**Low-profile waterproof steering servo for RC cars**

**Who needs it and why**
- Builders and racers of 1/10 scale cars. Many chassis have a standard servo bay but no room above it for a full-height servo.
- They drive in rain and mud, and hit kerbs.

**Volume**
- 20,000 a year.

**What it must fit**
- Standard 40 x 20 mm bay: body no larger than 40.5 x 20.5 mm. The bay is open at the output end for the lead.
- Mounting screws on a 10 x 48.5 mm pattern.
- Output axis 10 to 11 mm from the middle of the body.
- Output: 25-tooth, 5.9 mm servo spline with an M3 centre screw.
- Three-way receiver plug, 2.54 mm pitch, plus in the middle. Standard position pulse.

**Size and mass**
- Height at most 36 mm, output shaft included, arm not included.
- At most 50 g with its lead.

**Performance**
- Supply 6.0 to 8.4 V from the receiver, never more than 3 A.
- At 8.4 V: 0.98 N m at stall, and 60° in 0.06 s unloaded.
- 0.33 N m continuously.
- Travel 90° each way. It must not damage itself if turned further by hand or by a fault.
- Play at the output no more than 1°.
- A jammed wheel must not burn it out.

**Environment**
- Waterproof in use: rain, puddles, wet mud.
- Chassis shocks must be softened at the mounting.

**In the box**
- A choice of output arms with link points from 9 mm or less out to 22 mm or more.
- All mounting hardware.

**Service**
- An owner can reach the gears with a small screwdriver.

---

**What the numbers ask for**

Two demands pull against each other: 0.98 N m at stall, and 1,000°/s when free. Between them they fix the motor's power, and 3 A caps what it may draw.

The side load is as serious as the torque. A link 16.5 mm from the axis pulls with 0.98 / 0.0165 = 59 N at stall, above the case. The shaft must carry that together with the tooth force.

**A motor only 12 mm tall**

The motor stands upright at the end away from the output: a coreless can, 16 mm in diameter and 12 mm long. Laid on its side it would need 16 mm of height. That makes the servo 36.5 mm tall, over the limit, and calls for a right-angle mesh. An iron-cored rotor is heavier to accelerate, and the train multiplies its inertia by the square of the ratio.

The winding gives 2.45 mN m/A at 1.9 ohm. At 8.4 V its ideal free speed is 32,700 rpm, so 1,000°/s allows 196:1 at most. The train below has 182:1, which leaves room for the motor's own friction. With a winding of 2.63 mN m/A at 2.2 ohm, 60° would take 0.061 s, just too long.

**182:1 between two walls**

A wheel of about 17 mm is the widest that fits. With teeth strong enough at each level, three stages reach about 5.0 x 4.1 x 2.9 = 59:1. Stall would then take about 8 A. Four stages of 11:48, 11:48, 10:34 and 11:31 give 182:1.

They need only two pins. The second gear runs directly above the motor: its drum covers a hood over the motor pinion, and the hood carries its pin. The first and third gears share the middle pin. Centres are 8.87 mm for the first three meshes and 10.5 mm for the last, which puts the output where the linkage expects it.

At four meshes of 95% each, 2.8 useful amperes give 2.8 x 2.45 x 182 x 0.81 = 1.01 N m. The controller holds the current to 2.9 A.

**Small teeth, high pressure**

The last mesh carries 0.98 / 0.00775 = 126 N on a 2.75 mm face of module 0.5. That is 92 MPa before any form factor, more than acetal stands. Contact stress on the flanks is about 1,600 MPa, so soft metal fails too.

The three compound gears are case-hardened 16MnCr5. Their pinions end against a wheel or drum, where a hob cannot run out, so they are metal injection moulded and then reamed. The output gear gets wet, so it is stainless 420. The motor pinion carries only 4 N and is hobbed brass.

**Holding the shaft**

The upper bearing, 6 x 10 x 2.5, sits in the top cover. The lower, 5 x 9 x 2.5, sits inside the output gear on a hollow post, and so adds almost no height. Their middles are 6.4 mm apart.

At stall the teeth put 104 N on the lower bearing and 31 N on the upper. The 59 N link acts 8.35 mm above the upper bearing and, pulling the worst way, raises these to 181 and 168 N. Static ratings are 168 and 218 N. The lower is 8% over, but ball bearings that only swing are allowed twice their rating.

**Angle and end stops**

A 9 mm potentiometer hangs under the gear deck. Its shaft passes up through the post into an acetal coupler in the output gear, so it reads the output itself. Two sprung cheeks grip its blade without play.

A finger on the output gear meets lugs in the top cover at 95°. At stall it presses with about 168 N on 1.55 x 1.5 mm, or 72 MPa on the nylon.

**Three mouldings, one set of screws**

At this volume the case is moulded in PA6-GF30 with walls of about 1.2 mm. Aluminium would carry heat better but roughly doubles the 11 g of case, to about 56 g for the servo.

The tabs and the upper bearing are both in the top cover, so link loads there go straight to the chassis. Pads in the cover are 0.03 to 0.04 mm tight on the middle case's spigot and keep the gear axes in line. Brass bushes carry the middle pin at both ends and the top of the other pin. Four 1.7 x 20 screws from below clamp all three mouldings.

**Every way in for water**

An O-ring on the ground shaft is squeezed 19%. A silicone gasket in each case joint is squeezed 23%. Each screw head has its own ring, and a rubber boot is bonded round the lead.

**Heat, board and lead**

Continuous torque takes 0.91 A, the motor's own friction aside, and 0.91² x 1.9 = 1.6 W in the winding. The can is bedded in heat-conducting silicone against the case. I estimate the winding at 115 °C in air of 25 °C; it is rated for 130 °C. The controller works out that temperature from the current and a thermistor, and cuts back at 120 °C.

The board lies beside the motor, under the potentiometer. A jaw on the bottom cover clamps the lead against it. With the cover turned round the jaw meets the motor, so the cover fits one way only.

**Arms and mounting**

Five moulded horns offer link points from 7.4 to 24.3 mm. Rubber grommets with brass eyelets fill the keyhole slots of the tabs, so the screws never clamp the nylon directly.

**Assembly and service**

1. Press in the deck bush and bed the motor from below.
2. Fit the potentiometer, boot and board. The 21 mm potentiometer wires let the board hang outside while the screws are driven.
3. From above, fit the first gear, both pins, the second gear, the output gear with its coupler and bearing, and the third gear. Grease the train.
4. Fit the top cover, then the bottom cover and screws.

For service, the same four screws free the top cover. Three gears then lift off, and the first follows once its pin has been pulled.

**Check against the brief**

- Body: met, 40.15 x 20.15 mm of 40.5 x 20.5. The boot stands out 3.8 mm at the open end.
- Height: met, 32.5 mm of 36.
- Mass: not shown yet. I estimate about 45 g of 50, or 47 g with an aluminium bottom cover, so a whole servo must be weighed.
- Mounting pattern, output position, spline and plug: met, with 10 x 48.5 mm, 10.5 mm, 25 teeth on 5.9 mm with M3, and 2.54 mm with plus in the middle.
- Pulse: to be tested; the controller's program isn't in the model yet.
- Stall torque: to be tested. The calculation gives 1.01 N m at 8.4 V, only 3% over, and leaves out the drag of the shaft's O-ring. That has to be worked out: past 0.03 N m, the ratio must rise.
- Speed: open. At steady speed with 0.1 A of idle current the output turns at (8.4 - 0.1 x 1.9) / 0.00245 / 182 = 18.4 rad/s, and 60° takes 1.047 / 18.4 = 0.057 s, the O-ring's drag aside. Bringing the rotor up to speed costs about 20 ms more, so from rest it is nearer 0.08 s, and I must ask the buyer whether the start counts. If it does, the motor must change.
- Supply: not met yet. Holding the motor current to 2.9 A leaves only 0.1 A for ripple and measuring error, so it must still be checked that no peak passes 3 A. Pulses end only at 3 A, and the logic adds 0.01 A, so that threshold must come down.
- Continuous torque: missed by estimate. The motor's own 0.1 A comes on top of the 0.91 A, so the winding rises by at least 90 x (1.01 / 0.91)² = 111 K, to 136 °C, and the controller cuts back even in air of 25 °C. An aluminium bottom cover, with a heat pad to the can and insulation against the motor's tags and wires, the board and the lead in its jaw, must take at least 20% off the thermal resistance, to bring the winding back to 115 °C. It adds about 2 g; the cooling has to be worked out and tested, and so has the insulation, as the tags stand only 0.3 mm above the cover's floor. Even 115 °C is only 5 K below the cut-back, so I must ask the buyer how hot the air gets.
- Jammed wheel: to be tested. Cut-back should come after about 4 s from cold.
- Travel: met, 90° each way with stops at 95°. Damage by a fault is open: the rotor's energy in a full-speed hit on a stop has to be set against the strength of lugs and teeth, then tested.
- Play: to be tested. The teeth alone give 0.5°; with clearances and moulding scatter I expect 0.8°.
- Waterproofing and shock: to be tested, once the load of a kerb hit on the teeth is worked out.
- Arms, hardware and access to the gears: met, with link points from 7.4 to 24.3 mm against 9 and 22, four mounting sets and a horn screw, and four cross-recess case screws.

The weak spot is a stall through a horn's innermost hole. At 7.4 mm the link pulls 132 N, and the bearings see about 277 and 336 N, past their ratings but within twice them. The post's nominal stress with a link at 16.5 mm is 35 MPa. At the innermost hole I estimate a local peak near 107 MPa, against about 110 for the nylon. That leaves nothing for fatigue or heat, so it stays open: the post must become metal before it is tested.

**Not ready for release**

The model that follows still has the nylon bottom cover, without the heat pad and the insulation. It also still has the nylon post and the 3 A threshold for pulses. These changes hold up its release.

design.py (build123d, millimetres) builds the pieces and their assembly, and ends with product, the parts list, where each made piece names the folder of its shop programs. Its other words: bodies: what moves as one, the first standing still; joins: how the copies of a body hold; joints: a tree, each at 0 in the pose drawn; flexible: thin and springy; couples: gears, screws, belts and cables; cables: drawn only; order: each copy with the way it comes from, and how far; show: about six seconds of the product at work; beside: lies by the product; in_place: wound, tied or threaded where it sits; yearly: how many are made in a year; spec: the ratings, loads, sizes and flows of such a product; drives: what moves each axis; tools: tool points with their payload; tolerances: datums, sizes and fits that matter, by piece. Part 1 of 2:

FILE: design.py
"""Low-profile waterproof RC servo with its kit. x across the case, y along it (output and lead at +y), z up."""
import math
from collections import namedtuple

from build123d import *


UP = (Align.CENTER, Align.CENTER, Align.MIN)

# Case: fits the standard-size servo bay, 40 x 20
CASE_W, CASE_L, CORNER_R = 20, 40, 1
DRAFT = 0.6
LOWER_SEAM, UPPER_SEAM = 2.8, 15.2
ROOM_W, ROOM_L, ROOM_R = 17.7, 37.7, 0.9  # inside the walls at both seams
SPIGOT_PLAY, SPIGOT_WALL = 0.05, 0.85
SPIGOT_W, SPIGOT_L = ROOM_W - 2 * SPIGOT_PLAY, ROOM_L - 2 * SPIGOT_PLAY
WALL = 1.2
CENTRING_W, CENTRING_PRESS, CENTRING_X, CENTRING_Y = 1.5, 0.02, 3, 13  # pads in the top cover that take up the spigot's play
LEAD_IN = 0.3  # at the mouths of seats and bores, and on what goes into them
GASKET_W, GASKET_H, REBATE_W, REBATE_H = 0.5, 1.2, 0.72, 0.46  # a rebate on each side of the seam squeezes it by 23%
SCREW_X, SCREW_Y, SCREW_D, SCREW_L = 7.35, 17.35, 1.7, 20
SCREW_HEAD_D, SCREW_HEAD_H, SCREW_SEAT_Z = 3.4, 1.2, 1.3
SCREW_HOLE_D, PILOT_D, PILOT_TOP, COLUMN_R = 1.9, 1.4, 22.8, 1.8
SCREW_RING_CORD, SCREW_RING_SEAT_D, SCREW_RING_SEAT_H = 0.5, 2.9, 0.4
CORNERS = [(i * SCREW_X, j * SCREW_Y) for i in (-1, 1) for j in (-1, 1)]

# Top cover
SHOULDER = [(-20, 25), (7.5, 26.5), (20, 24.5)]  # y, z of the arched shoulder
SHOULDER_R = 40
ROOF_BASE_Z, ROOF_BASE_W, ROOF_BASE_Y = 24, 18.4, (-19.4, 19.2)
ROOF_Z, ROOF_W, ROOF_Y = 27.8, 16.8, (-11.6, 17.2)
ROOF_EDGE_R, ROOF_FOOT_R = 0.5, 0.8
ROOF_CREST_Y, ROOF_FALL = 12, 1  # the roof falls by this angle from its crest to the motor end
PAD_W, PAD_FRONT_Y, PAD_R = 15.4, -2.3, 6.5
BOSS_D, BOSS_TOP = 10, 28.3
LABEL_W, LABEL_L, LABEL_R, LABEL_T, LABEL_Y = 15, 9, 0.8, 0.2, -7.3
TAB_Z, TAB_T, TAB_W, TAB_L, TAB_R = 18.9, 2.5, 19.5, 54.8, 2
SLOT_PITCH_X, SLOT_PITCH_Y, SLOT_D, SLOT_MOUTH = 10, 48.5, 4.5, 3.1  # standard-size servo mounting pattern
RIB_W, RIB_H, RIB_FLAT, RIB_L = 1.9, 0.8, 1.3, 3.4
CEILING_Z = 26.2
ATTIC = (22.8, 16, (-17, 17.8), CEILING_Z, 15, (-12, 16.5))  # height, width and ends of the room under the roof, at its foot and top

# Gear train, 11:48, 11:48, 10:34, 11:31 = 182:1
# Flank stress in the last two meshes: 1610 MPa at stall and 930 at the rated torque, so all that follows the motor pinion is hardened.
Gear = namedtuple("Gear", "module teeth shift addendum backlash")  # short addenda keep a land on the tips; the backlash is taken off the teeth of each gear
FINE_PINION, FINE_WHEEL = Gear(0.3, 11, 0.4, 0.9, 0.03), Gear(0.3, 48, -0.4, 1, 0.03)  # stages 1 and 2
THIRD_PINION, THIRD_WHEEL = Gear(0.4, 10, 0.45, 0.9, 0.02), Gear(0.4, 34, -0.27, 0.9, 0.02)  # shifted to run at the centres of stage 2
LAST_PINION, LAST_WHEEL = Gear(0.5, 11, 0.4, 0.9, 0.02), Gear(0.5, 31, -0.4, 1, 0.02)
PRESSURE_ANGLE = 20
ROOT_FILLET = 0.38  # radius at the root of every tooth, in modules, as on the ISO 53 rack
MIDDLE_Y = 0
CENTRE_PLAY = 0.02  # the fine meshes stand a little apart, so that they stay free in a moulded deck
MOTOR_Y = MIDDLE_Y - FINE_PINION.module * (FINE_PINION.teeth + FINE_WHEEL.teeth) / 2 - CENTRE_PLAY
OUTPUT_Y = MIDDLE_Y + LAST_PINION.module * (LAST_PINION.teeth + LAST_WHEEL.teeth) / 2
END_PLAY, TOP_PLAY = 0.05, 0.15  # under each gear, and over each stack
WHEEL_1_Z, WHEEL_1_T, PINION_1_L = 16.3, 0.8, 2.5
WHEEL_2_Z, WHEEL_2_T, DRUM_H, DRUM_D, DRUM_BORE, DRUM_TOP_T, DRUM_CHAMFER = 17.5, 1, 4.1, 9.8, 7.8, 1, 0.3
DRUM_SEAT_Z = WHEEL_2_Z + DRUM_H - DRUM_TOP_T
PINION_3_Z, PINION_3_L, WHEEL_3_T = WHEEL_1_Z + PINION_1_L + END_PLAY, 3.15, 1.5
GEARS_TOP = PINION_3_Z + PINION_3_L + WHEEL_3_T
PIN_D, GEAR_BORE, GEAR_LEAD_IN, MIDDLE_PIN_L, DRUM_PIN_L = 2, 2.02, 0.15, 11.8, 7.8
MOTOR_PINION_Z, MOTOR_PINION_L, MOTOR_PINION_BORE = 15.6, 1.9, 1.5
BUSH_D, BUSH_SEAT_D, BUSH_BOSS_D = 3.55, 3.5, 5.6
DECK_BUSH_L, DECK_BUSH_BORE, COVER_BUSH_L, COVER_BUSH_BORE = 1.45, 2, 2.4, 2.01  # the middle pin is a push fit in the deck's bush, and so stands upright for the cover
DECK_BUSH_Z, COVER_BUSH_Z = WHEEL_1_Z - END_PLAY - DECK_BUSH_L, GEARS_TOP + TOP_PLAY
COVER_BOSS_Z = COVER_BUSH_Z + 0.35  # the bushes stand proud, so that they alone meet the gears

# Output shaft: 25T servo spline, 5.9 mm, with an M3 centre thread
SPLINE_TEETH, SPLINE_D, SPLINE_ROOT_D, SPLINE_LAND = 25, 5.9, 5.15, 0.1
SHAFT_TOP, SPLINE_L, SPLINE_CHAMFER = 32.5, 4.5, 0.45
SPLINE_RUN_OUT = 0.7  # the grooves rise to the journal as a ramp, which leads the seal on
THREAD_D, THREAD_L, TAP_DRILL_D, TAP_DRILL_L, THREAD_MOUTH_D = 3, 5.5, 2.5, 7, 3.5
OUTPUT_Z, OUTPUT_T, COLLAR_D = 17.6, 4, 6.5
# At stall the last mesh puts 104 N on the lower bearing (static rating 168 N) and 31 N on the upper (218 N).
# A link at 16.5 mm, pulling the worst way, raises that to 181 and 168 N; ball bearings that only swing are allowed twice their rating.
BEARING_W, UPPER_BEARING, LOWER_BEARING = 2.5, (6, 10), (5, 9)  # MR106 and MR95, bore and outside
UPPER_BEARING_Z, LOWER_BEARING_Z = 23.9, 17.5
COLLAR_TOP = UPPER_BEARING_Z - TOP_PLAY
UPPER_SEAT_D, JOURNAL_D, RECESS_D, RELIEF_D, RELIEF_H = 9.92, 5.99, 8.99, 7.8, 0.25
RECESS_H = LOWER_BEARING_Z + BEARING_W - OUTPUT_Z
KEY_W, KEY_L, KEY_R, KEY_TOP = 3.4, 4.6, 0.4, 22.3  # pocket for the potentiometer's coupler
BLADE_W, COUPLER_H, COUPLER_LEAD_IN, COUPLER_STEP = 1.6, 2, 0.2, 0.3  # the step at its ends sinks the gate's mark
COUPLER_PRESS, COUPLER_PLAY = 0.1, 0.1  # tight across the pocket and free along it
CHEEK_L, CHEEK_AIR, CHEEK_AIR_L, CHEEK_PAD_L, CHEEK_PAD_H, CHEEK_GRIP = 3.2, 0.15, 3.5, 1.4, 0.13, 0.03  # the coupler's two sprung cheeks
FINGER_W, FINGER_R, FINGER_TOP = 1.5, 6.8, 23.5  # the stop on the output gear
TRAVEL, STOP_ANGLE, LUG_T, LUG_Z = 90, 95, 3, 22
SHIM_BORE, SHIM_D, SHIM_T, SHIM_ROOM_D, SHIM_ROOM_H = 6.05, 8, 0.2, 8.3, 0.3  # the floor of the seal's gland
SHAFT_RING_CORD, GLAND_D, GLAND_H, LIP_D = 1, 7.6, 1.15, 6.2  # 19% of squeeze, 85% full
GLAND_Z = UPPER_BEARING_Z + BEARING_W + SHIM_T

# Middle case
MIDDLE_W, MIDDLE_L = CASE_W + 0.15, CASE_L + 0.15  # at the lower rim, from where it tapers
# Its inside
DECK_Z, RIM_TOP, HAUNCH = 16, 16.6, 1.2
UNDER_DECK = DECK_Z - WALL
HOOD_D, HOOD_FLAT, HOOD_ROOM_TOP, HOOD_TOP, HOOD_BOSS_D = 7, 1.5, 17.7, 18.7, 3.6
DRUM_PIN_Z, DRUM_PIN_SEAT_D = 18.55, 1.98
POST_D, POST_SHOULDER_D, POST_BORE, POST_TOP = 4.98, 5.5, 3.2, LOWER_BEARING_Z + BEARING_W - 0.1
POST_FOOT_R = 0.8  # blends the post into its plinth
PLINTH_D, PLINTH_H, WHEEL_1_SHIFT = 12, 0.6, 0.35  # the first gear goes in so far off its place, past the hood
MOTOR_D, MOTOR_L, MOTOR_FACE_Z, MOTOR_NOSE_D, MOTOR_NOSE_H = 16, 12, 14.2, 4.95, 1.1
MOTOR_SHAFT_D, MOTOR_KNURL_D, MOTOR_TAG_X, MOTOR_TAG_H = 1.5, 1.58, 4.5, 0.7  # the knurl bites into the pinion's drilled bore
MOTOR_HOLE_D, MOTOR_SEAT_D, MOTOR_POCKET_D, MOTOR_POCKET_Z, MOTOR_SADDLE_W, MOTOR_RIB_W = 5, 9, MOTOR_D + 0.1, 9.5, 10, 2
POT_W, POT_H, POT_SHAFT_D, POT_POCKET_H = 9, 4.4, 3, 2.4
POT_LUG_PITCH, POT_LUG_L, POT_LUG_Z, POT_BACK_Z = 1.8, 1, 11.6, UNDER_DECK - POT_H
POT_SCREWS, POT_BOSS_D, POT_BOSS_SHORT = [(x, OUTPUT_Y) for x in (-6.1, 6.1)], 3.5, 0.1  # the bosses end short, so that the heads clamp the potentiometer
POT_SCREW_L, POT_SCREW_HEAD_D, POT_SCREW_FLANGE_D, POT_SCREW_FLANGE_T = 4, 3, 4.8, 0.4
FILM_W, FILM_T, FILM_R = 7, 0.1, 1
BOARD_W, BOARD_Y, BOARD_T, BOARD_Z, BOARD_NOTCH = 17, (-0.4, 17.6), 1, 5.7, (4.9, 14.9)
LEDGE_X, LEDGE_T, LEDGE_YS, BOARD_PLAY = 7.5, 1, (2, 6.5, 13.6), 0.2
LEAD_PADS, MOTOR_PADS, POT_PADS = [(x, 12.6) for x in (-2.1, 0, 2.1)], [(x, 1.2) for x in (-5.2, 5.2)], [(k * POT_LUG_PITCH, 0.9) for k in (-1, 0, 1)]

# Bottom cover
BOTTOM_W, BOTTOM_L, BOTTOM_EDGE_R = 19.8, 39.8, 0.4
BOTTOM_SPIGOT_TOP, COUNTERBORE_D, COUNTERBORE_BOSS_R = 3.8, 3.7, 2.7

# Lead, boot, wrap and plug
CORE_D = 1.3
LEAD_Z = BOARD_Z - CORE_D / 2
BOOT_NECK_W, BOOT_NECK_TOP, BOOT_FLANGE, BOOT_FLANGE_T, BOOT_NOSE_L = 6, 6.6, 0.8, 0.8, 3
BOOT_SQUEEZE, BOOT_GRIP = 0.2, 0.2  # the notch presses the neck in by the first; the hole is smaller than the cores by the second
# A jaw of the bottom cover clamps the lead against the board's tongue, which two anvils of the middle case back up
JAW_W, JAW_T, JAW_Y, JAW_BITE, ANVIL_X, ANVIL_L = 6, 1.1, 16.6, 0.25, 3.6, 3.7
ANVIL_HEEL_L, ANVIL_HEEL_Z = 1.45, 7.7  # at the wall each anvil steps back over the boot's flange
WRAP_D, WRAP_T, WRAP_PITCH, WRAP_BAND, WRAP_TURNS = 7.2, 0.55, 1.55, 1.45, 5
PLUG_W, PLUG_L, PLUG_T, PLUG_REAR_L, PLUG_REAR_T, PLUG_PITCH = 7.9, 16, 2.6, 4.6, 3.1, 2.54  # three-way receiver plug, 2.54 mm pitch
BUNDLE = Location((40.3, 48, 5.4)) * Rot(0, 0, -50) * Rot(62, 0, 0)  # the plane of the folded lead
WRAP_SLANT, PLUG_AT, PLUG_SLANT = -7, (8.6, -0.9), 5
PLUG_PLACE = BUNDLE * Pos(*PLUG_AT) * Rot(0, 0, PLUG_SLANT - 90) * Rot(0, 90, 0)
# The lead's place and heading on its way to the bundle, then its place, heading and roll in the bundle's plane
LEAD_RUN = [((0, 24.5, LEAD_Z), 90), ((3.2, 33.5, 3.8), 58), ((10.5, 45, 2.6), 56), ((19, 54, 2.3), 30), ((29, 56.6, 2.8), -12)]
LEAD_LOOPS = [(-4.6, -1.35, -7, 0), (4.6, -2.45, -7, 0), (10, -3.7, -13, 15), (17, -4.5, 0, 35), (21.5, -4.1, 12, 40), (26.3, -0.6, 90, 45),
              (21, 3, 180, 15), (14.3, 2, 190, 5), (8.5, 1.3, 180, 0), (4.6, 1.35, 173, 0), (-4.6, 2.45, 173, 0), (-9.5, 3.8, 161, 5),
              (-15.2, 5.3, 180, 15), (-18.6, 2.3, 270, 30), (-15.2, -0.6, 360, 25), (-8.5, 0.5, 8, 10), (-4.6, 0.55, -7, 0), (4.6, -0.55, -7, 0)]
MOTOR_WIRE_D, POT_WIRE_D, POT_WIRE_BEND_R = 0.9, 0.5, 1.5

# Horns: 25T servo spline sockets
SOCKET_H, SOCKET_PRESS, HORN_WEB, HORN_SCREW_HOLE, HORN_COUNTERBORE = 3.5, 0.02, 1.2, 3.2, 6
EJECTOR_D, EJECTOR_DEPTH, CROSS_EJECTOR_D = 2.4, 0.1, 1.8  # the round marks of the ejector pins
CROSS_EJECTOR, SHORT_EJECTOR, LONG_EJECTORS = (7, -2.1), (6.3, 3.3), [(11.5, 2.3), (23.5, -2.3)]
HORN_T, HUB_D, HUB_H, HUB_CONE_D, HUB_CONE_H, LINK_HOLE_D, LINK_PITCH = 2, 8.5, 3.5, 10.8, 1.4, 1.5, 3
STAR_R, STAR_TIP_R, STAR_ROOT_W, STAR_FIRST_HOLE = 16, 2.3, 9, 7.5
CROSS_R, CROSS_TIP_R, CROSS_ROOT_W, CROSS_FIRST_HOLE, CROSS_BLEND_R = 19, 2.4, 8.2, 7.5, 3
DISC_D, DISC_ROW_R, DISC_PITCH = 20.6, 7.4, 2.6
ARM_T, LONG_R, LONG_TIP_R, LONG_ROOT_W, LONG_BULGE_D = 2.5, 27.8, 4, 12.4, 14
LONG_HUB_D, LONG_HUB_H, LONG_FIRST_HOLE, LONG_PITCH, LONG_RIB_L, LONG_RIB_H, LONG_RIB_T, LONG_RIB_Y = 9.7, 4, 11.5, 3.2, 10, 1.6, 1, 3.9
SHORT_W, SHORT_L, SHORT_HUB_D, SHORT_HUB_H = 11, 28, 8.7, 5
SHORT_PAD_W, SHORT_PAD_X, SHORT_PAD_H, SHORT_HOLES, SHORT_HOLE_D = 5.6, (11.5, 21.5), 2.6, (14, 19), 2.4

# Mounting hardware
GROMMET_W, GROMMET_R, GROMMET_FLANGE_T, GROMMET_HOLE_D, GROMMET_OFFSET = 7, 1.3, 1.4, 2.8, 0.8  # the hole grips the eyelet
EYELET_D, EYELET_WALL, EYELET_L, EYELET_FLANGE_D = 3, 0.25, 5, 4.8
MOUNT_SCREW_D, MOUNT_SCREW_L, MOUNT_FLANGE_D, MOUNT_FLANGE_T, MOUNT_HEAD_D, MOUNT_HEAD_H = 2.2, 13, 5.5, 0.5, 4, 1.9
HORN_SCREW_L, HORN_SCREW_HEAD_D, HORN_SCREW_HEAD_H = 6, 5.6, 2.4
MOUNT_SCREW_PLACES = [(14, -9, 213), (24, -9.5, 229), (40, -1.5, 52), (47.5, -2, 50)]
KIT = Location((-17.5, -29.5, 0)) * Rot(0, 0, -36)


def level(z):
    return Plane.XY.offset(z)


def polar(r, angle):
    return (r * math.cos(angle), r * math.sin(angle))


def tip_d(gear):
    return gear.module * (gear.teeth + 2 * gear.addendum + 2 * gear.shift)


def root_d(gear):
    return gear.module * (gear.teeth - 2.5 + 2 * gear.shift)


def spline_points(play=0.0):
    """The corners of the 25 V-shaped teeth, the first on +x; play moves them outward."""
    step, tip_r, root_r = 2 * math.pi / SPLINE_TEETH, SPLINE_D / 2 + play, SPLINE_ROOT_D / 2 + play
    tip, root = SPLINE_LAND / 2 / tip_r, (step - SPLINE_LAND / root_r) / 2
    return [polar(r, k * step + a) for k in range(SPLINE_TEETH) for r, a in ((root_r, -root), (tip_r, -tip), (tip_r, tip), (root_r, root))]


def teeth_outline(gear):
    """Involute teeth with rounded roots, the first on +x."""
    module, teeth, shift, _, backlash = gear
    pressure, pitch_r = math.radians(PRESSURE_ANGLE), module * teeth / 2
    base_r, tip_r, root_r = pitch_r * math.cos(pressure), tip_d(gear) / 2, root_d(gear) / 2
    base_half = (module * (math.pi / 2 + 2 * shift * math.tan(pressure)) - backlash) / (2 * pitch_r) + math.tan(pressure) - pressure

    def half(r):
        roll = math.acos(min(base_r / r, 1))
        return base_half - math.tan(roll) + roll

    fillet_r = ROOT_FILLET * module
    foot_r = math.sqrt(root_r * (root_r + 2 * fillet_r))  # where the fillet leaves the flank
    root_half = half(foot_r) + math.asin(fillet_r / (root_r + fillet_r))
    start_r, step = max(base_r, foot_r), 2 * math.pi / teeth
    radii = [start_r + (tip_r - start_r) * f for f in (0, 0.1, 0.3, 0.6, 1)]
    edges = []
    for k in range(teeth):
        for side in (-1, 1):
            flank = [Vector(polar(r, k * step + side * half(r))) for r in radii]
            edges.append(Edge.make_spline(flank))
            foot = Vector(polar(foot_r, k * step + side * half(foot_r)))
            if foot_r < start_r:
                edges.append(Edge.make_line(foot, flank[0]))
            edges.append(Edge.make_tangent_arc(foot, -foot, polar(root_r, k * step + side * root_half)))
        edges.append(Edge.make_three_point_arc(*(polar(tip_r, k * step + f * half(tip_r)) for f in (-1, 0, 1))))
        edges.append(Edge.make_three_point_arc(*(polar(root_r, k * step + a) for a in (root_half, step / 2, step - root_half))))
    face = Face(Wire(edges))
    return face if face.normal_at().Z > 0 else -face


def drafted_block(width, length, radius, z0, z1, draft=DRAFT, y=0):
    """A rounded block with these sizes at z0, which narrows by the draft on its way to z1."""
    lean = abs(z1 - z0) * math.tan(math.radians(draft))
    with BuildPart() as block:
        for z, less in ((z0, 0), (z1, lean)):
            with BuildSketch(level(z)), Locations((0, y)):
                RectangleRounded(width - 2 * less, length - 2 * less, radius - less)
        loft(ruled=True)
    return block.part


def drafted_round(diameter, z0, z1, places=((0, 0),), draft=DRAFT):
    """Bosses or core pins of this diameter at z0, which narrow by the draft on their way to z1."""
    height = abs(z1 - z0)
    radii = (diameter / 2, diameter / 2 - height * math.tan(math.radians(draft)))
    with BuildPart() as rounds:
        with Locations(*[(x, y, min(z0, z1)) for x, y in places]):
            Cone(*(radii if z1 > z0 else radii[::-1]), height, align=UP)
    return rounds.part


def mouth(diameter, z, way, places=((0, 0),), size=LEAD_IN):
    """The lead-ins of holes that open at z and run on upward (way 1) or downward (-1)."""
    with BuildPart() as cones:
        with Locations(*[(x, y, min(z, z + way * size)) for x, y in places]):
            Cone(*(diameter / 2 + size, diameter / 2)[::way], size, align=UP)
    return cones.part


def shoulder_prism(drop=0.0):
    """All that lies under the top cover's arched shoulder."""
    with BuildPart() as prism:
        with BuildSketch(Plane.YZ) as side:
            Polygon((-CASE_L / 2, 0), (CASE_L / 2, 0), *[(y, z - drop) for y, z in SHOULDER[::-1]], align=None)
            fillet(side.vertices().sort_by(Axis.Y)[-1], SHOULDER_R)
        extrude(amount=CASE_W, both=True)
    return prism.part


def frustum(z0, width0, ys0, z1, width1, ys1):
    with BuildPart() as solid:
        for z, width, (y0, y1) in ((z0, width0, ys0), (z1, width1, ys1)):
            with BuildSketch(level(z)), Locations((0, (y0 + y1) / 2)):
                Rectangle(width, y1 - y0)
        loft(ruled=True)
    return solid.part


ROOF_PLANE = Plane(Location((0, ROOF_CREST_Y, ROOF_Z), (ROOF_FALL, 0, 0)))
LABEL_PLANE = Plane(ROOF_PLANE.location * Pos(0, LABEL_Y - ROOF_CREST_Y, -LABEL_T))
PINS = [(0, MIDDLE_Y), (0, MOTOR_Y)]
OUTPUT = [(0, OUTPUT_Y)]


def gasket_groove(seam):
    """The half of a gasket's room that lies under a seam, round the foot of the spigot."""
    with BuildPart() as groove:
        with BuildSketch(level(seam)):
            RectangleRounded(SPIGOT_W + 2 * REBATE_W, SPIGOT_L + 2 * REBATE_W, ROOM_R + 0.3)
            RectangleRounded(SPIGOT_W, SPIGOT_L, ROOM_R, mode=Mode.SUBTRACT)
        extrude(amount=-REBATE_H)
    return groove.part


def corner_columns(z0, z1):
    """The four screw columns, each run into its corner; they narrow from z0 to z1."""
    with BuildPart() as columns:
        add(drafted_round(2 * COLUMN_R + 0.2, z0, z1, CORNERS, 0.5))
        for x, y in CORNERS:
            add(Pos(x + math.copysign(0.9, x), y + math.copysign(0.9, y)) * drafted_block(2.4, 2.4, 0.3, z0, z1, 0.5))
    return columns.part


def cover_room():
    """The gear room of the top cover, less all that hangs from its ceiling."""
    with BuildPart() as bosses:
        add(corner_columns(CEILING_Z, RIM_TOP))
        add(drafted_round(tip_d(LAST_WHEEL) + 0.5, RIM_TOP, CEILING_Z, OUTPUT), mode=Mode.SUBTRACT)
    with BuildPart() as lugs:
        with BuildSketch(Plane(Location((0, OUTPUT_Y, LUG_Z), (0, 0, 90 - STOP_ANGLE)))), Locations((UPPER_BEARING[1] / 2 + 0.05, -FINGER_W / 2)):
            Rectangle(CASE_W / 4, LUG_T, align=(Align.MIN, Align.MAX))
        extrude(amount=CEILING_Z - LUG_Z)
        mirror(about=Plane.YZ)
    with BuildPart() as pads:
        with BuildSketch(level(UPPER_SEAM)):
            with GridLocations(0, 2 * CENTRING_Y, 1, 2):
                Rectangle(CASE_W, CENTRING_W)
            with GridLocations(2 * CENTRING_X, 0, 2, 1):
                Rectangle(CENTRING_W, CASE_L)
        extrude(amount=CEILING_Z - UPPER_SEAM)
        add(drafted_block(SPIGOT_W - CENTRING_PRESS, SPIGOT_L - CENTRING_PRESS, ROOM_R, UPPER_SEAM, CEILING_Z), mode=Mode.SUBTRACT)
    with BuildPart() as room:
        add(drafted_block(ROOM_W, ROOM_L, ROOM_R, UPPER_SEAM, CEILING_Z))
        add(pads.part, mode=Mode.SUBTRACT)
        add(shoulder_prism(WALL), mode=Mode.INTERSECT)
        add(frustum(*ATTIC))
        add([bosses.part, lugs.part], mode=Mode.SUBTRACT)
        add(drafted_round(UPPER_BEARING[1] + 2 * WALL, CEILING_Z, UPPER_BEARING_Z, OUTPUT), mode=Mode.SUBTRACT)
        add(drafted_round(BUSH_BOSS_D, CEILING_Z, COVER_BOSS_Z, PINS), mode=Mode.SUBTRACT)
    return room.part


def make_top_cover():
    with BuildPart() as walls:
        add(drafted_block(CASE_W, CASE_L, CORNER_R, TAB_Z, ROOF_Z, 1))
        add(shoulder_prism(), mode=Mode.INTERSECT)
        shoulder = walls.edges().filter_by(lambda e: e.bounding_box().min.Z > ROOF_BASE_Z)
        fillet(shoulder.filter_by(lambda e: abs(e.center().X) > CASE_W / 2 - CORNER_R or abs(e.center().Y) > CASE_L / 2 - CORNER_R), 0.3)
    with BuildPart() as roof:
        add(frustum(ROOF_BASE_Z, ROOF_BASE_W, ROOF_BASE_Y, ROOF_Z, ROOF_W, ROOF_Y))
        split(bisect_by=ROOF_PLANE, keep=Keep.BOTTOM)
        fillet([e for e in roof.edges() if e.bounding_box().max.Z > ROOF_BASE_Z + 1 and abs(e.center().Y - ROOF_CREST_Y) > 0.1], ROOF_EDGE_R)
    with BuildPart() as cover:
        add(walls.part)
        add(roof.part)
        fillet(cover.edges(Select.NEW), ROOF_FOOT_R)
        add(drafted_block(CASE_W, CASE_L, CORNER_R, TAB_Z, UPPER_SEAM))
        # level pad and shaft boss
        with BuildSketch(level(ROOF_Z)) as pad:
            with Locations((0, PAD_FRONT_Y)):
                Rectangle(PAD_W, ROOF_CREST_Y + 1 - PAD_FRONT_Y, align=(Align.CENTER, Align.MIN))
            fillet(pad.vertices().group_by(Axis.Y)[0], PAD_R)
        extrude(amount=-1)
        add(drafted_round(BOSS_D, ROOF_Z, BOSS_TOP, OUTPUT, 10))
        fillet(cover.edges().sort_by(Axis.Z)[-1], 0.2)
        with BuildSketch(LABEL_PLANE):
            RectangleRounded(LABEL_W + 0.2, LABEL_L + 0.2, LABEL_R + 0.1)
        extrude(amount=2 * LABEL_T, mode=Mode.SUBTRACT)
        # mounting tabs with keyhole slots and a rib each
        add(drafted_block(TAB_W, TAB_L, TAB_R, TAB_Z, TAB_Z + TAB_T, 1))
        with BuildSketch(level(TAB_Z)):
            with GridLocations(SLOT_PITCH_X, SLOT_PITCH_Y, 2, 2):
                Circle(SLOT_D / 2)
            with GridLocations(SLOT_PITCH_X, TAB_L, 2, 2):
                Rectangle(SLOT_MOUTH, TAB_L - SLOT_PITCH_Y)
        extrude(amount=TAB_T, mode=Mode.SUBTRACT)
        with BuildSketch(Plane.YZ):
            foot, top = TAB_Z + TAB_T, TAB_Z + TAB_T + RIB_H
            Polygon((-CASE_L / 2 - RIB_L, foot), (CASE_L / 2 + RIB_L, foot), (CASE_L / 2 + RIB_FLAT, top), (-CASE_L / 2 - RIB_FLAT, top), align=None)
        extrude(amount=RIB_W / 2, both=True)
        # gear room and gasket rebate
        add(cover_room(), mode=Mode.SUBTRACT)
        add(drafted_block(SPIGOT_W + 2 * REBATE_W, SPIGOT_L + 2 * REBATE_W, ROOM_R + 0.3, UPPER_SEAM, UPPER_SEAM + REBATE_H), mode=Mode.SUBTRACT)
        # pilot holes, seats of the bushes, the upper bearing and the shaft's ring
        add(drafted_round(PILOT_D + 0.05, RIM_TOP, PILOT_TOP, CORNERS, 0.5), mode=Mode.SUBTRACT)
        with Locations(*[(x, y, COVER_BUSH_Z) for x, y in PINS]):
            Cylinder(BUSH_SEAT_D / 2, COVER_BUSH_L, align=UP, mode=Mode.SUBTRACT)
        add(mouth(BUSH_SEAT_D, COVER_BOSS_Z, 1, PINS), mode=Mode.SUBTRACT)
        for (x, y), pin_top in zip(PINS, (DECK_BUSH_Z + MIDDLE_PIN_L, DRUM_PIN_Z + DRUM_PIN_L)):
            with Locations((x, y, COVER_BUSH_Z)):
                Cylinder(PIN_D / 2 + 0.1, pin_top + 0.1 - COVER_BUSH_Z, align=UP, mode=Mode.SUBTRACT)
        with Locations((0, OUTPUT_Y, UPPER_BEARING_Z)):
            Cylinder(UPPER_SEAT_D / 2, BEARING_W, align=UP, mode=Mode.SUBTRACT)
            Cone(UPPER_BEARING[1] / 2 + 0.1, UPPER_SEAT_D / 2, LEAD_IN, align=UP, mode=Mode.SUBTRACT)
            Cylinder(SHIM_ROOM_D / 2, BEARING_W + SHIM_ROOM_H, align=UP, mode=Mode.SUBTRACT)
            Cylinder(GLAND_D / 2, GLAND_Z + GLAND_H - UPPER_BEARING_Z, align=UP, mode=Mode.SUBTRACT)
            Cylinder(LIP_D / 2, BOSS_TOP - UPPER_BEARING_Z, align=UP, mode=Mode.SUBTRACT)
        add(mouth(GLAND_D, UPPER_BEARING_Z + BEARING_W + SHIM_ROOM_H, 1, OUTPUT, (SHIM_D - GLAND_D) / 2), mode=Mode.SUBTRACT)
    return cover.part


def case_room():
    """The motor and board room of the middle case, with a haunch under the deck."""
    with BuildPart() as room:
        add(drafted_block(ROOM_W, ROOM_L, ROOM_R, LOWER_SEAM, UNDER_DECK - HAUNCH))
        eaves = room.faces().sort_by(Axis.Z)[-1]
        width, length, _ = eaves.bounding_box().size
        with BuildSketch(level(UNDER_DECK), mode=Mode.PRIVATE) as ceiling:
            RectangleRounded(width - 2 * HAUNCH, length - 2 * HAUNCH, ROOM_R / 2)
        loft([eaves, ceiling.sketch.face()], ruled=True)
    return room.part


def make_middle_case():
    with BuildPart() as case:
        add(drafted_block(MIDDLE_W, MIDDLE_L, CORNER_R + 0.1, LOWER_SEAM, UPPER_SEAM, 0.5))
        chamfer(case.edges().group_by(Axis.Z)[-1], 0.1)
        # spigot for the top cover, gear deck and corner pads
        with BuildSketch(level(UPPER_SEAM)):
            RectangleRounded(SPIGOT_W, SPIGOT_L, ROOM_R)
        extrude(amount=RIM_TOP - UPPER_SEAM)
        chamfer(case.edges().group_by(Axis.Z)[-1], LEAD_IN)
        with BuildSketch(level(DECK_Z)):
            Rectangle(SPIGOT_W - 2 * SPIGOT_WALL, SPIGOT_L - 2 * SPIGOT_WALL)
            with Locations(*CORNERS):
                Circle(COLUMN_R, mode=Mode.SUBTRACT)
        extrude(amount=RIM_TOP - DECK_Z, mode=Mode.SUBTRACT)
        # room, gasket rebate and the notch for the cable boot
        add(case_room(), mode=Mode.SUBTRACT)
        add(drafted_block(SPIGOT_W + 2 * REBATE_W, SPIGOT_L + 2 * REBATE_W, ROOM_R + 0.3, LOWER_SEAM, LOWER_SEAM + REBATE_H), mode=Mode.SUBTRACT)
        with BuildSketch(Plane.XZ.offset(-CASE_L / 2)):
            add(boot_neck())
        extrude(amount=2, both=True, mode=Mode.SUBTRACT)
        # screw columns, board ledges and the anvils of the lead's clamp
        add(corner_columns(UNDER_DECK, BOTTOM_SPIGOT_TOP))
        for y in LEDGE_YS:
            for side in (-1, 1):
                add(Pos(side * (LEDGE_X + 0.9), 0) * drafted_block(2, LEDGE_T + 0.15, 0.3, UNDER_DECK, BOARD_Z + BOARD_T, 0.5, y))
        with BuildPart():
            anvil_end = ROOM_L / 2 + 0.4
            for side in (-1, 1):
                add(Pos(side * ANVIL_X, 0) * drafted_block(LEDGE_T + 0.15, ANVIL_L, 0.3, UNDER_DECK, BOARD_Z + BOARD_T, 0.5, anvil_end - ANVIL_L / 2))
            add(drafted_block(ROOM_W, 2 * ANVIL_HEEL_L, 0.3, BOARD_Z + BOARD_T, ANVIL_HEEL_Z, y=anvil_end), mode=Mode.SUBTRACT)
        # motor pocket and seat, boss of the middle pin
        with BuildPart():
            add(drafted_round(MOTOR_POCKET_D + 2.2, UNDER_DECK, MOTOR_POCKET_Z, [(0, MOTOR_Y)]))
            add(drafted_block(MOTOR_SADDLE_W, MOTOR_D, 1, UNDER_DECK, MOTOR_POCKET_Z, y=MIDDLE_Y), mode=Mode.INTERSECT)
            add(drafted_block(ROOM_W + 0.4, MOTOR_RIB_W, 0.3, UNDER_DECK, MOTOR_POCKET_Z, y=MOTOR_Y))
            add(drafted_block(LEDGE_T, 4, 0.3, UNDER_DECK, MOTOR_POCKET_Z, y=1.8 - ROOM_L / 2))
            add(drafted_round(MOTOR_POCKET_D + 0.1, MOTOR_POCKET_Z, UNDER_DECK, [(0, MOTOR_Y)], 0.5), mode=Mode.SUBTRACT)
            add(mouth(MOTOR_POCKET_D + 0.1, MOTOR_POCKET_Z, 1, [(0, MOTOR_Y)]), mode=Mode.SUBTRACT)
        add(drafted_round(MOTOR_SEAT_D, UNDER_DECK, MOTOR_FACE_Z, [(0, MOTOR_Y)]))
        add(drafted_round(BUSH_BOSS_D, UNDER_DECK, MOTOR_FACE_Z, [(0, MIDDLE_Y)]))
        # potentiometer pocket, between two screw bosses that are tied to the walls
        with BuildPart():
            boss_z, pocket_w = POT_BACK_Z + POT_BOSS_SHORT, POT_W + 0.1
            add(drafted_block(POT_W + 2.2, POT_W + 2.2, 1, UNDER_DECK, UNDER_DECK - POT_POCKET_H, y=OUTPUT_Y))
            add(drafted_round(POT_BOSS_D, UNDER_DECK, boss_z, POT_SCREWS))
            add(drafted_block(ROOM_W + 0.4, LEDGE_T, 0.3, UNDER_DECK, boss_z + LEAD_IN, y=OUTPUT_Y))
            add(drafted_block(pocket_w + 0.1, pocket_w + 0.1, 0.5, boss_z, UNDER_DECK, y=OUTPUT_Y), mode=Mode.SUBTRACT)
            add(drafted_block(pocket_w + 0.4, pocket_w + 0.4, 0.7, boss_z, boss_z + 2 * LEAD_IN, 20, OUTPUT_Y), mode=Mode.SUBTRACT)
            add(drafted_round(PILOT_D + 0.04, boss_z, UNDER_DECK, POT_SCREWS, 0.5), mode=Mode.SUBTRACT)
        # hood over the motor pinion, open toward gear 1, with the boss for the pin of gear 2
        with BuildSketch(level(DECK_Z)), Locations((0, MOTOR_Y)):
            Circle(HOOD_D / 2)
            with Locations((0, HOOD_FLAT)):
                Rectangle(HOOD_D, HOOD_D, align=(Align.CENTER, Align.MIN), mode=Mode.SUBTRACT)
        extrude(amount=HOOD_TOP - DECK_Z)
        with Locations((0, MOTOR_Y, MOTOR_FACE_Z)):
            Cylinder(MOTOR_HOLE_D / 2, HOOD_ROOM_TOP - MOTOR_FACE_Z, align=UP, mode=Mode.SUBTRACT)
        add(mouth(MOTOR_HOLE_D, MOTOR_FACE_Z, 1, [(0, MOTOR_Y)]), mode=Mode.SUBTRACT)
        add(drafted_round(HOOD_BOSS_D, HOOD_ROOM_TOP, DRUM_SEAT_Z - END_PLAY, [(0, MOTOR_Y)], 0.5))
        add(mouth(DRUM_PIN_SEAT_D, DRUM_SEAT_Z - END_PLAY, -1, [(0, MOTOR_Y)], GEAR_LEAD_IN), mode=Mode.SUBTRACT)
        with Locations((0, MOTOR_Y, DRUM_PIN_Z)):
            Cylinder(DRUM_PIN_SEAT_D / 2, DRUM_PIN_L, align=UP, mode=Mode.SUBTRACT)
        # seat of the deck bush, and the hollow post on its plinth that carries the lower bearing
        with Locations((0, MIDDLE_Y, DECK_BUSH_Z)):
            Cylinder(BUSH_SEAT_D / 2, DECK_BUSH_L, align=UP, mode=Mode.SUBTRACT)
        add(mouth(BUSH_SEAT_D, DECK_Z, -1, [(0, MIDDLE_Y)], GEAR_LEAD_IN), mode=Mode.SUBTRACT)
        with BuildPart() as plinth:
            with Locations((0, OUTPUT_Y, DECK_Z)):
                Cylinder(PLINTH_D / 2, PLINTH_H, align=UP)
                Cylinder(POST_SHOULDER_D / 2, LOWER_BEARING_Z - DECK_Z, align=UP)
            fillet(plinth.edges(Select.NEW).filter_by(GeomType.CIRCLE), POST_FOOT_R)
            with Locations((0, MIDDLE_Y + WHEEL_1_SHIFT, DECK_Z)):
                Cylinder(tip_d(FINE_WHEEL) / 2 + 0.2, LOWER_BEARING_Z - DECK_Z, align=UP, mode=Mode.SUBTRACT)
        with Locations((0, OUTPUT_Y, DECK_Z)):
            Cylinder(POST_SHOULDER_D / 2, LOWER_BEARING_Z - DECK_Z, align=UP)
            Cylinder(POST_D / 2, POST_TOP - DECK_Z, align=UP)
        chamfer(case.edges().filter_by(GeomType.CIRCLE).filter_by(lambda e: abs(e.radius - POST_D / 2) < 1e-3 and e.center().Y > 0).sort_by(Axis.Z)[-1], 0.3)
        add(drafted_round(POST_BORE + 0.1, UNDER_DECK, LOWER_BEARING_Z + BEARING_W, OUTPUT, 0.5), mode=Mode.SUBTRACT)
        add(mouth(POST_BORE + 0.1, UNDER_DECK, 1, OUTPUT), mode=Mode.SUBTRACT)
        # screw holes, and the gasket's groove with one flat floor all round
        add(drafted_round(SCREW_HOLE_D + 0.2, BOTTOM_SPIGOT_TOP, RIM_TOP, CORNERS, 0.5), mode=Mode.SUBTRACT)
        add(gasket_groove(UPPER_SEAM), mode=Mode.SUBTRACT)
    return case.part


def make_bottom_cover():
    with BuildPart() as cover:
        add(drafted_block(BOTTOM_W, BOTTOM_L, CORNER_R, LOWER_SEAM, 0, 1))
        fillet(cover.edges().group_by(Axis.Z)[0], BOTTOM_EDGE_R)
        # gasket groove, spigot, tray and screw bosses
        add(gasket_groove(LOWER_SEAM), mode=Mode.SUBTRACT)
        with BuildSketch(level(LOWER_SEAM)):
            RectangleRounded(SPIGOT_W, SPIGOT_L, ROOM_R)
        extrude(amount=BOTTOM_SPIGOT_TOP - LOWER_SEAM)
        chamfer(cover.edges().group_by(Axis.Z)[-1], 0.2)
        with BuildSketch(level(WALL)):
            Rectangle(SPIGOT_W - 2 * SPIGOT_WALL, SPIGOT_L - 2 * SPIGOT_WALL)
            with Locations(*CORNERS):
                Circle(COLUMN_R, mode=Mode.SUBTRACT)
            with Locations((0, MOTOR_Y)):
                Circle(MOTOR_D / 2 + 0.15)
        extrude(amount=BOTTOM_SPIGOT_TOP - WALL, mode=Mode.SUBTRACT)
        with BuildSketch(level(WALL)):
            with Locations(*CORNERS):
                Circle(COUNTERBORE_BOSS_R)
            Rectangle(SPIGOT_W - SPIGOT_WALL, SPIGOT_L - SPIGOT_WALL, mode=Mode.INTERSECT)
        extrude(amount=LOWER_SEAM - 0.2 - WALL)
        # posts that back the board up without holding the cover off its seam
        for y in (LEDGE_YS[0], LEDGE_YS[-1]):
            for side in (-1, 1):
                add(Pos(side * (LEDGE_X + 0.5), 0) * drafted_block(1.1, LEDGE_T + 0.1, 0.3, WALL, BOARD_Z - BOARD_PLAY, 0.6, y))
        # the jaw of the lead's clamp; with the cover turned round it meets the motor, so the cover fits one way only
        add(drafted_block(JAW_W, JAW_T, 0.3, WALL, BOARD_Z - CORE_D + JAW_BITE, y=JAW_Y))
        fillet(cover.faces().filter_by(Plane.XY).filter_by(lambda f: abs(f.center().Y - JAW_Y) < 0.01).sort_by(Axis.Z)[-1].edges(), 0.2)
        # counterbores with a seat for each screw's ring
        with Locations(*CORNERS):
            Cylinder(COUNTERBORE_D / 2, SCREW_SEAT_Z, align=UP, mode=Mode.SUBTRACT)
            Cylinder(SCREW_RING_SEAT_D / 2, SCREW_SEAT_Z + SCREW_RING_SEAT_H, align=UP, mode=Mode.SUBTRACT)
            Cylinder(SCREW_HOLE_D / 2, BOTTOM_SPIGOT_TOP, align=UP, mode=Mode.SUBTRACT)
    return cover.part


def make_label():
    with BuildPart() as label:
        with BuildSketch():
            RectangleRounded(LABEL_W, LABEL_L, LABEL_R)
        extrude(amount=LABEL_T)
    return label.part


def make_insulating_film():  # between the potentiometer's can and the board
    with BuildPart() as film:
        with BuildSketch():
            RectangleRounded(FILM_W, POT_W, FILM_R)
        extrude(amount=FILM_T)
    return film.part


def gear_bore(z0, z1):
    """The bore that runs on a pin, with a lead-in at each end."""
    with BuildPart() as bore:
        with Locations((0, 0, z0)):
            Cylinder(GEAR_BORE / 2, z1 - z0, align=UP)
        add([mouth(GEAR_BORE, z0, 1, size=GEAR_LEAD_IN), mouth(GEAR_BORE, z1, -1, size=GEAR_LEAD_IN)])
    return bore.part


def make_motor_pinion():
    with BuildPart() as pinion:
        extrude(teeth_outline(FINE_PINION), MOTOR_PINION_L)
        Cylinder(MOTOR_PINION_BORE / 2, MOTOR_PINION_L, align=UP, mode=Mode.SUBTRACT)
        add(mouth(MOTOR_PINION_BORE, 0, 1, size=GEAR_LEAD_IN), mode=Mode.SUBTRACT)
    return pinion.part


def make_first_gear():
    """A thin wheel with its pinion on top, in one piece."""
    with BuildPart() as gear:
        extrude(teeth_outline(FINE_WHEEL), WHEEL_1_T)
        extrude(teeth_outline(FINE_PINION), PINION_1_L)
        add(gear_bore(0, PINION_1_L), mode=Mode.SUBTRACT)
    return gear.part


def make_second_gear():
    """A wheel, a drum that covers the hood, and the pinion that it lifts to the top level, in one piece."""
    hollow, top = DRUM_H - DRUM_TOP_T, GEARS_TOP - WHEEL_2_Z
    with BuildPart() as gear:
        extrude(teeth_outline(FINE_WHEEL), WHEEL_2_T)
        add(drafted_round(DRUM_D, WHEEL_2_T, DRUM_H))
        chamfer(gear.edges().group_by(Axis.Z)[-1], DRUM_CHAMFER)
        extrude(teeth_outline(THIRD_PINION), top)
        add(drafted_round(DRUM_BORE, 0, hollow), mode=Mode.SUBTRACT)
        add(gear_bore(hollow, top), mode=Mode.SUBTRACT)
    return gear.part


def make_third_gear():
    """The top wheel with the pinion that drives the output, in one piece; it is made wheel down and fitted wheel up."""
    with BuildPart() as gear:
        extrude(teeth_outline(THIRD_WHEEL), WHEEL_3_T)
        extrude(teeth_outline(LAST_PINION), WHEEL_3_T + PINION_3_L)
        add(gear_bore(0, WHEEL_3_T + PINION_3_L), mode=Mode.SUBTRACT)
    return gear.part


def make_output_gear():
    """Gear, shaft and spline in one; z = 0 is the gear's underside."""
    top, collar_top = SHAFT_TOP - OUTPUT_Z, COLLAR_TOP - OUTPUT_Z
    with BuildPart() as spline:
        with BuildSketch(level(top)):
            Polygon(*spline_points(), align=None)
        extrude(amount=-SPLINE_L)
        with BuildSketch(Plane.XZ):
            Polygon((SPLINE_D / 2 - SPLINE_CHAMFER, top), (SPLINE_D / 2 + SPLINE_CHAMFER, top - 2 * SPLINE_CHAMFER), (SPLINE_D / 2 + SPLINE_CHAMFER, top), align=None)
        revolve(axis=Axis.Z, mode=Mode.SUBTRACT)
    with BuildPart() as gear:
        extrude(teeth_outline(LAST_WHEEL), OUTPUT_T)
        Cylinder(COLLAR_D / 2, collar_top, align=UP)
        Cylinder(JOURNAL_D / 2, top - SPLINE_L, align=UP)
        add(spline.part)
        with Locations((0, 0, top - SPLINE_L)):
            Cone(SPLINE_D / 2 - 0.05, SPLINE_ROOT_D / 2 - 0.05, SPLINE_RUN_OUT, align=UP)
        # the finger that meets the cover's stops
        with BuildSketch(level(OUTPUT_T)), Locations((FINGER_R / 2, 0)):
            RectangleRounded(FINGER_R, FINGER_W, 0.2)
        extrude(amount=FINGER_TOP - OUTPUT_Z - OUTPUT_T)
        # centre thread
        with Locations((0, 0, top)):
            CounterSinkHole(THREAD_D / 2, THREAD_MOUTH_D / 2, THREAD_L, 90)
            Hole(TAP_DRILL_D / 2, TAP_DRILL_L)
        with Locations((0, 0, top - TAP_DRILL_L)):
            Cone(0, TAP_DRILL_D / 2, 0.3 * TAP_DRILL_D, align=(Align.CENTER, Align.CENTER, Align.MAX), mode=Mode.SUBTRACT)
        # seat of the lower bearing and pocket for the coupler
        Cylinder(RECESS_D / 2, RECESS_H, align=UP, mode=Mode.SUBTRACT)
        add(mouth(RECESS_D, 0, 1), mode=Mode.SUBTRACT)
        Cylinder(RELIEF_D / 2, RECESS_H + RELIEF_H, align=UP, mode=Mode.SUBTRACT)
        with BuildSketch():
            RectangleRounded(KEY_L, KEY_W, KEY_R)
        extrude(amount=KEY_TOP - OUTPUT_Z, mode=Mode.SUBTRACT)
    return gear.part


def bush(length, bore, pin_from):
    """The pin enters from above (pin_from 1) or below (-1)."""
    # The outside has a straight knurl, and is drawn smooth at its crests
    with BuildPart() as part:
        Cylinder(BUSH_D / 2, length, align=UP)
        chamfer(part.edges().filter_by(GeomType.CIRCLE), GEAR_LEAD_IN)
        Cylinder(bore / 2, length, align=UP, mode=Mode.SUBTRACT)
        add(mouth(bore, length * (pin_from > 0), -pin_from, size=GEAR_LEAD_IN if pin_from > 0 else LEAD_IN), mode=Mode.SUBTRACT)
    return part.part


def make_deck_bush():
    return bush(DECK_BUSH_L, DECK_BUSH_BORE, 1)


def make_cover_bush():
    return bush(COVER_BUSH_L, COVER_BUSH_BORE, -1)


def needle(length):
    with BuildPart() as pin:
        Cylinder(PIN_D / 2, length, align=UP)
        chamfer(pin.edges().filter_by(GeomType.CIRCLE), 0.2)
    return pin.part


def make_middle_pin():
    return needle(MIDDLE_PIN_L)


def make_drum_pin():
    return needle(DRUM_PIN_L)


def make_seal_shim():  # lies on the upper bearing's inner ring and shuts the ball track off from the seal
    with BuildPart() as shim:
        Cylinder(SHIM_D / 2, SHIM_T, align=UP)
        Cylinder(SHIM_BORE / 2, SHIM_T, align=UP, mode=Mode.SUBTRACT)
    return shim.part

def bearing_ring(size, outer):
    """The inner ring, or the outer ring with all that lies between the two."""
    # Balls and cage are drawn as part of the outer ring
    bore, outside = size
    with BuildPart() as ring:
        if outer:
            Cylinder(outside / 2, BEARING_W, align=UP)
            chamfer(ring.edges().filter_by(GeomType.CIRCLE), 0.12)
            Cylinder(bore / 2 + 0.48, BEARING_W, align=UP, mode=Mode.SUBTRACT)
            with Locations((0, 0, 0), (0, 0, BEARING_W - 0.3)):
                Cylinder(outside / 2 - 0.55, 0.3, align=UP, mode=Mode.SUBTRACT)
        else:
            Cylinder(bore / 2 + 0.45, BEARING_W, align=UP)
            Cylinder(bore / 2, BEARING_W, align=UP, mode=Mode.SUBTRACT)
    return ring.part


def make_upper_bearing_inner():
    return bearing_ring(UPPER_BEARING, False)


def make_upper_bearing_outer():
    return bearing_ring(UPPER_BEARING, True)


def make_lower_bearing_inner():
    return bearing_ring(LOWER_BEARING, False)


def make_lower_bearing_outer():
    return bearing_ring(LOWER_BEARING, True)


def make_motor_can():
    """Can, magnet and brush cap; z = 0 is the front face."""
    with BuildPart() as can:
        with Locations((0, 0, -MOTOR_L)):
            Cylinder(MOTOR_D / 2, MOTOR_L, align=UP)
        fillet(can.edges().filter_by(GeomType.CIRCLE), 0.4)
        Cylinder(MOTOR_NOSE_D / 2, MOTOR_NOSE_H, align=UP)
        chamfer(can.edges().sort_by(Axis.Z)[-1], 0.3)
        with Locations((0, 0, -MOTOR_L - MOTOR_TAG_H)):
            Cylinder(2, MOTOR_TAG_H, align=UP)
            with GridLocations(2 * MOTOR_TAG_X, 0, 2, 1):
                Box(1.4, 2, MOTOR_TAG_H, align=UP)
        add(motor_armature(0.05), mode=Mode.SUBTRACT)
    return can.part


def motor_armature(air=0.0):
    """The shaft with its ironless cup winding."""
    # The straight knurl under the pinion is drawn smooth at its crests
    with BuildPart() as rotor:
        with BuildSketch(Plane.XZ):
            shaft, cup, low, end = MOTOR_SHAFT_D / 2 + air / 5, MOTOR_D / 2 - 1, 1.5 - MOTOR_L, MOTOR_PINION_Z + MOTOR_PINION_L - MOTOR_FACE_Z
            Polygon((0, -MOTOR_L + 0.3 - air), (shaft, -MOTOR_L + 0.3 - air), (shaft, low - air), (cup + air, low - air), (cup + air, -1 + air), (cup - 0.6 - air, -1 + air),
                    (cup - 0.6 - air, low + 0.8 + air), (shaft, low + 0.8 + air), (shaft, end), (0, end), align=None)
        revolve(axis=Axis.Z)
        with Locations((0, 0, MOTOR_PINION_Z - MOTOR_FACE_Z)):
            Cylinder(MOTOR_KNURL_D / 2, MOTOR_PINION_L, align=UP)
    return rotor.part


def make_motor_rotor():
    return motor_armature()


def make_potentiometer_body():
    """z = 0 is the face that lies against the deck."""
    with BuildPart() as body:
        with BuildSketch():
            RectangleRounded(POT_W, POT_W, 0.8)
        extrude(amount=-POT_H)
        with Locations((0, POT_W / 2, POT_LUG_Z - UNDER_DECK)), GridLocations(POT_LUG_PITCH, 0, 3, 1):
            Box(0.8, POT_LUG_L, 0.3, align=(Align.CENTER, Align.MIN, Align.CENTER))
        Hole(POT_SHAFT_D / 2 + 0.02, POT_H - 1)
    return body.part


def make_potentiometer_shaft():
    round_top, top = LOWER_BEARING_Z + BEARING_W - UNDER_DECK, KEY_TOP - 0.25 - UNDER_DECK
    with BuildPart() as shaft:
        with Locations((0, 0, 1 - POT_H)):
            Cylinder(POT_SHAFT_D / 2, top + POT_H - 1, align=UP)
        chamfer(shaft.edges().sort_by(Axis.Z)[-1], 0.3)
        with Locations((0, 0, round_top)), GridLocations(0, BLADE_W + POT_SHAFT_D, 1, 2):
            Box(POT_SHAFT_D, POT_SHAFT_D, top, align=UP, mode=Mode.SUBTRACT)
    return shaft.part


def make_pot_coupler():
    """Pressed into the output gear on four corner ribs. Two cheeks with air behind them spring on the potentiometer's blade."""
    # The air runs on past the cheeks' roots and keeps them supple: the feedback has no lash, and the blade slides in and follows the end float.
    with BuildPart() as coupler:
        with BuildSketch():
            RectangleRounded(KEY_L - COUPLER_PLAY, KEY_W + COUPLER_PRESS, KEY_R)
        extrude(amount=COUPLER_H)
        chamfer(coupler.edges().group_by(Axis.Z)[-1], COUPLER_LEAD_IN)
        with BuildSketch():
            with GridLocations(0, 2 * (KEY_W - CHEEK_AIR), 1, 2):
                Rectangle(CHEEK_AIR_L, KEY_W)
            Rectangle(CHEEK_L, BLADE_W + 2 * (CHEEK_PAD_H - CHEEK_GRIP))
        extrude(amount=COUPLER_H, mode=Mode.SUBTRACT)
        with GridLocations(CHEEK_L + KEY_L, 0, 2, 1):
            Box(KEY_L, KEY_L, COUPLER_STEP, align=UP, mode=Mode.SUBTRACT)
        with BuildSketch(Plane.YZ):
            crest, foot = BLADE_W / 2 - CHEEK_GRIP, BLADE_W / 2 - CHEEK_GRIP + CHEEK_PAD_H
            Polygon((foot, 0), (foot, COUPLER_H), (crest, COUPLER_H), (crest, LEAD_IN), align=None)
            mirror(about=Plane.YZ)
        extrude(amount=CHEEK_PAD_L / 2, both=True)
    return coupler.part


def board_outline():
    (y0, y1), (notch_x, notch_y), x = BOARD_Y, BOARD_NOTCH, BOARD_W / 2
    return [(-x, y0), (x, y0), (x, notch_y), (notch_x, notch_y), (notch_x, y1), (-notch_x, y1), (-notch_x, notch_y), (-x, notch_y)]


BOARD_CORNER_R, LEAD_HOLE_D, MOTOR_WIRE_HOLE_D, POT_WIRE_HOLE_D = 0.8, 1, 0.8, 0.6


def make_control_board():
    with BuildPart() as board:
        with BuildSketch() as outline:
            Polygon(*board_outline(), align=None)
            fillet(outline.vertices(), BOARD_CORNER_R)
            for pads, hole_d in ((LEAD_PADS, LEAD_HOLE_D), (MOTOR_PADS, MOTOR_WIRE_HOLE_D), (POT_PADS, POT_WIRE_HOLE_D)):
                with Locations(*pads):
                    Circle(hole_d / 2, mode=Mode.SUBTRACT)
        extrude(amount=BOARD_T)
    return board.part


def make_case_gasket():
    """A ring of upright oval section that lies round a spigot; z = 0 is its middle plane."""
    with BuildPart() as gasket:
        with BuildSketch(mode=Mode.PRIVATE) as way:
            RectangleRounded(SPIGOT_W + GASKET_W, SPIGOT_L + GASKET_W, ROOM_R + GASKET_W / 2)
        with BuildSketch(Plane.XZ), Locations(((SPIGOT_W + GASKET_W) / 2, 0)):
            SlotOverall(GASKET_H, GASKET_W, rotation=90)
        sweep(path=way.sketch.wire())
    return gasket.part


def o_ring(bore, cord):
    # Rings, gaskets and boot are drawn as moulded; in their seats they are squeezed
    with BuildPart() as ring:
        Torus((bore + cord) / 2, cord / 2)
    return ring.part


def make_shaft_ring():
    return o_ring(UPPER_BEARING[0], SHAFT_RING_CORD)


def make_screw_ring():
    return o_ring(SCREW_D, SCREW_RING_CORD)


def pan_screw(d, length, head_d, head_h, point, flange_d=0.0, flange_t=0.0):
    """A pan head screw with a cross recess; z = 0 is the face that bears, the shank points down."""
    # The shank is drawn smooth at the thread's crests, and the recess as two crossed slots
    with BuildPart() as screw:
        Cylinder(head_d / 2, head_h, align=UP)
        fillet(screw.edges().sort_by(Axis.Z)[-1], 0.5 * head_h)
        if flange_d:
            Cylinder(flange_d / 2, flange_t, align=UP)
        with BuildSketch(Plane.XZ):
            Polygon((0, 0), (0, -length), (max(d / 2 - point, 0.15), -length), (d / 2, point - length), (d / 2, 0), align=None)
        revolve(axis=Axis.Z)
        for plane in (Plane.XZ, Plane.YZ):
            with BuildSketch(plane):
                Polygon((-0.3 * head_d, head_h), (-0.1 * d, 0.25 * head_h), (0.1 * d, 0.25 * head_h), (0.3 * head_d, head_h), align=None)
            extrude(amount=0.12 * d, both=True, mode=Mode.SUBTRACT)
    return screw.part


def make_case_screw():
    return pan_screw(SCREW_D, SCREW_L, SCREW_HEAD_D, SCREW_HEAD_H, 0.4)


def make_potentiometer_screw():
    return pan_screw(SCREW_D, POT_SCREW_L, POT_SCREW_HEAD_D, SCREW_HEAD_H, 0.4, POT_SCREW_FLANGE_D, POT_SCREW_FLANGE_T)


def make_mounting_screw():
    return pan_screw(MOUNT_SCREW_D, MOUNT_SCREW_L, MOUNT_HEAD_D, MOUNT_HEAD_H, 2, MOUNT_FLANGE_D, MOUNT_FLANGE_T)


def make_horn_screw():
    return pan_screw(THREAD_D, HORN_SCREW_L, HORN_SCREW_HEAD_D, HORN_SCREW_HEAD_H, 0.35)


def boot_neck(grow=0.0):
    """The outline of the boot where it fills the wall's notch, as x and z."""
    half = BOOT_NECK_W / 2 + grow
    with BuildSketch(mode=Mode.PRIVATE) as neck:
        Polygon((-half - 0.1, LOWER_SEAM), (half + 0.1, LOWER_SEAM), (half - 0.1, BOOT_NECK_TOP + grow), (0.1 - half, BOOT_NECK_TOP + grow), align=None)
        fillet(neck.vertices().group_by(Axis.Y)[-1], 0.8)
    return neck.sketch


def boot_hole():
    """Tight on the flat lead's three cores and in the grooves between them, as x and z."""
    with BuildSketch(mode=Mode.PRIVATE) as section, Locations((0, LEAD_Z)):
        Rectangle(2 * CORE_D, (CORE_D - BOOT_GRIP) / 2)
        with GridLocations(CORE_D, 0, 3, 1):
            Circle((CORE_D - BOOT_GRIP) / 2)
    return section.sketch


def make_cable_boot():
    """Drawn in the case's frame; the lower gasket runs on through its foot."""
    inside, outside = ROOM_L / 2 - 0.05, CASE_L / 2 + 0.08
    with BuildPart() as boot:
        with BuildSketch(Plane.XZ.offset(-inside)):
            add(boot_neck(BOOT_SQUEEZE))
        extrude(amount=inside - outside)
        with BuildSketch(Plane.XZ.offset(-outside)):
            add(boot_neck(BOOT_FLANGE))
        extrude(amount=-BOOT_FLANGE_T)
        with BuildSketch(Plane.XZ.offset(-inside)):
            add(boot_neck(BOOT_FLANGE))
            Rectangle(CASE_W, 2 * BOTTOM_SPIGOT_TOP, mode=Mode.SUBTRACT)
        extrude(amount=BOOT_FLANGE_T)
        for y, wall in ((outside + BOOT_FLANGE_T, 1.1), (outside + BOOT_FLANGE_T + BOOT_NOSE_L, 0.8)):
            with BuildSketch(Plane.XZ.offset(-y)), Locations((0, LEAD_Z)):
                SlotOverall(3 * CORE_D + 2 * wall, CORE_D + 2 * wall)
        loft()
        with BuildSketch(Plane.XZ):
            add(boot_hole())
        extrude(amount=-CASE_L, mode=Mode.SUBTRACT)
        with Locations((0, 0, LOWER_SEAM)):
            Box(CASE_W, SPIGOT_L + 2 * REBATE_W, REBATE_H, align=UP, mode=Mode.SUBTRACT)
    return boot.part


def make_cable_wrap():
    """A spiral band along z, centred on the origin."""
    radius = (WRAP_D - WRAP_T) / 2
    with BuildPart() as wrap:
        with BuildLine():
            Helix(WRAP_PITCH, WRAP_PITCH * WRAP_TURNS, radius, center=(0, 0, -WRAP_PITCH * WRAP_TURNS / 2))
        with BuildSketch(Plane.XZ), Locations((radius, -WRAP_PITCH * WRAP_TURNS / 2)):
            Rectangle(WRAP_T, WRAP_BAND)
        sweep(is_frenet=True)
    return wrap.part


CONTACT_W, CONTACT_Y = 1.6, (3, 15.2)
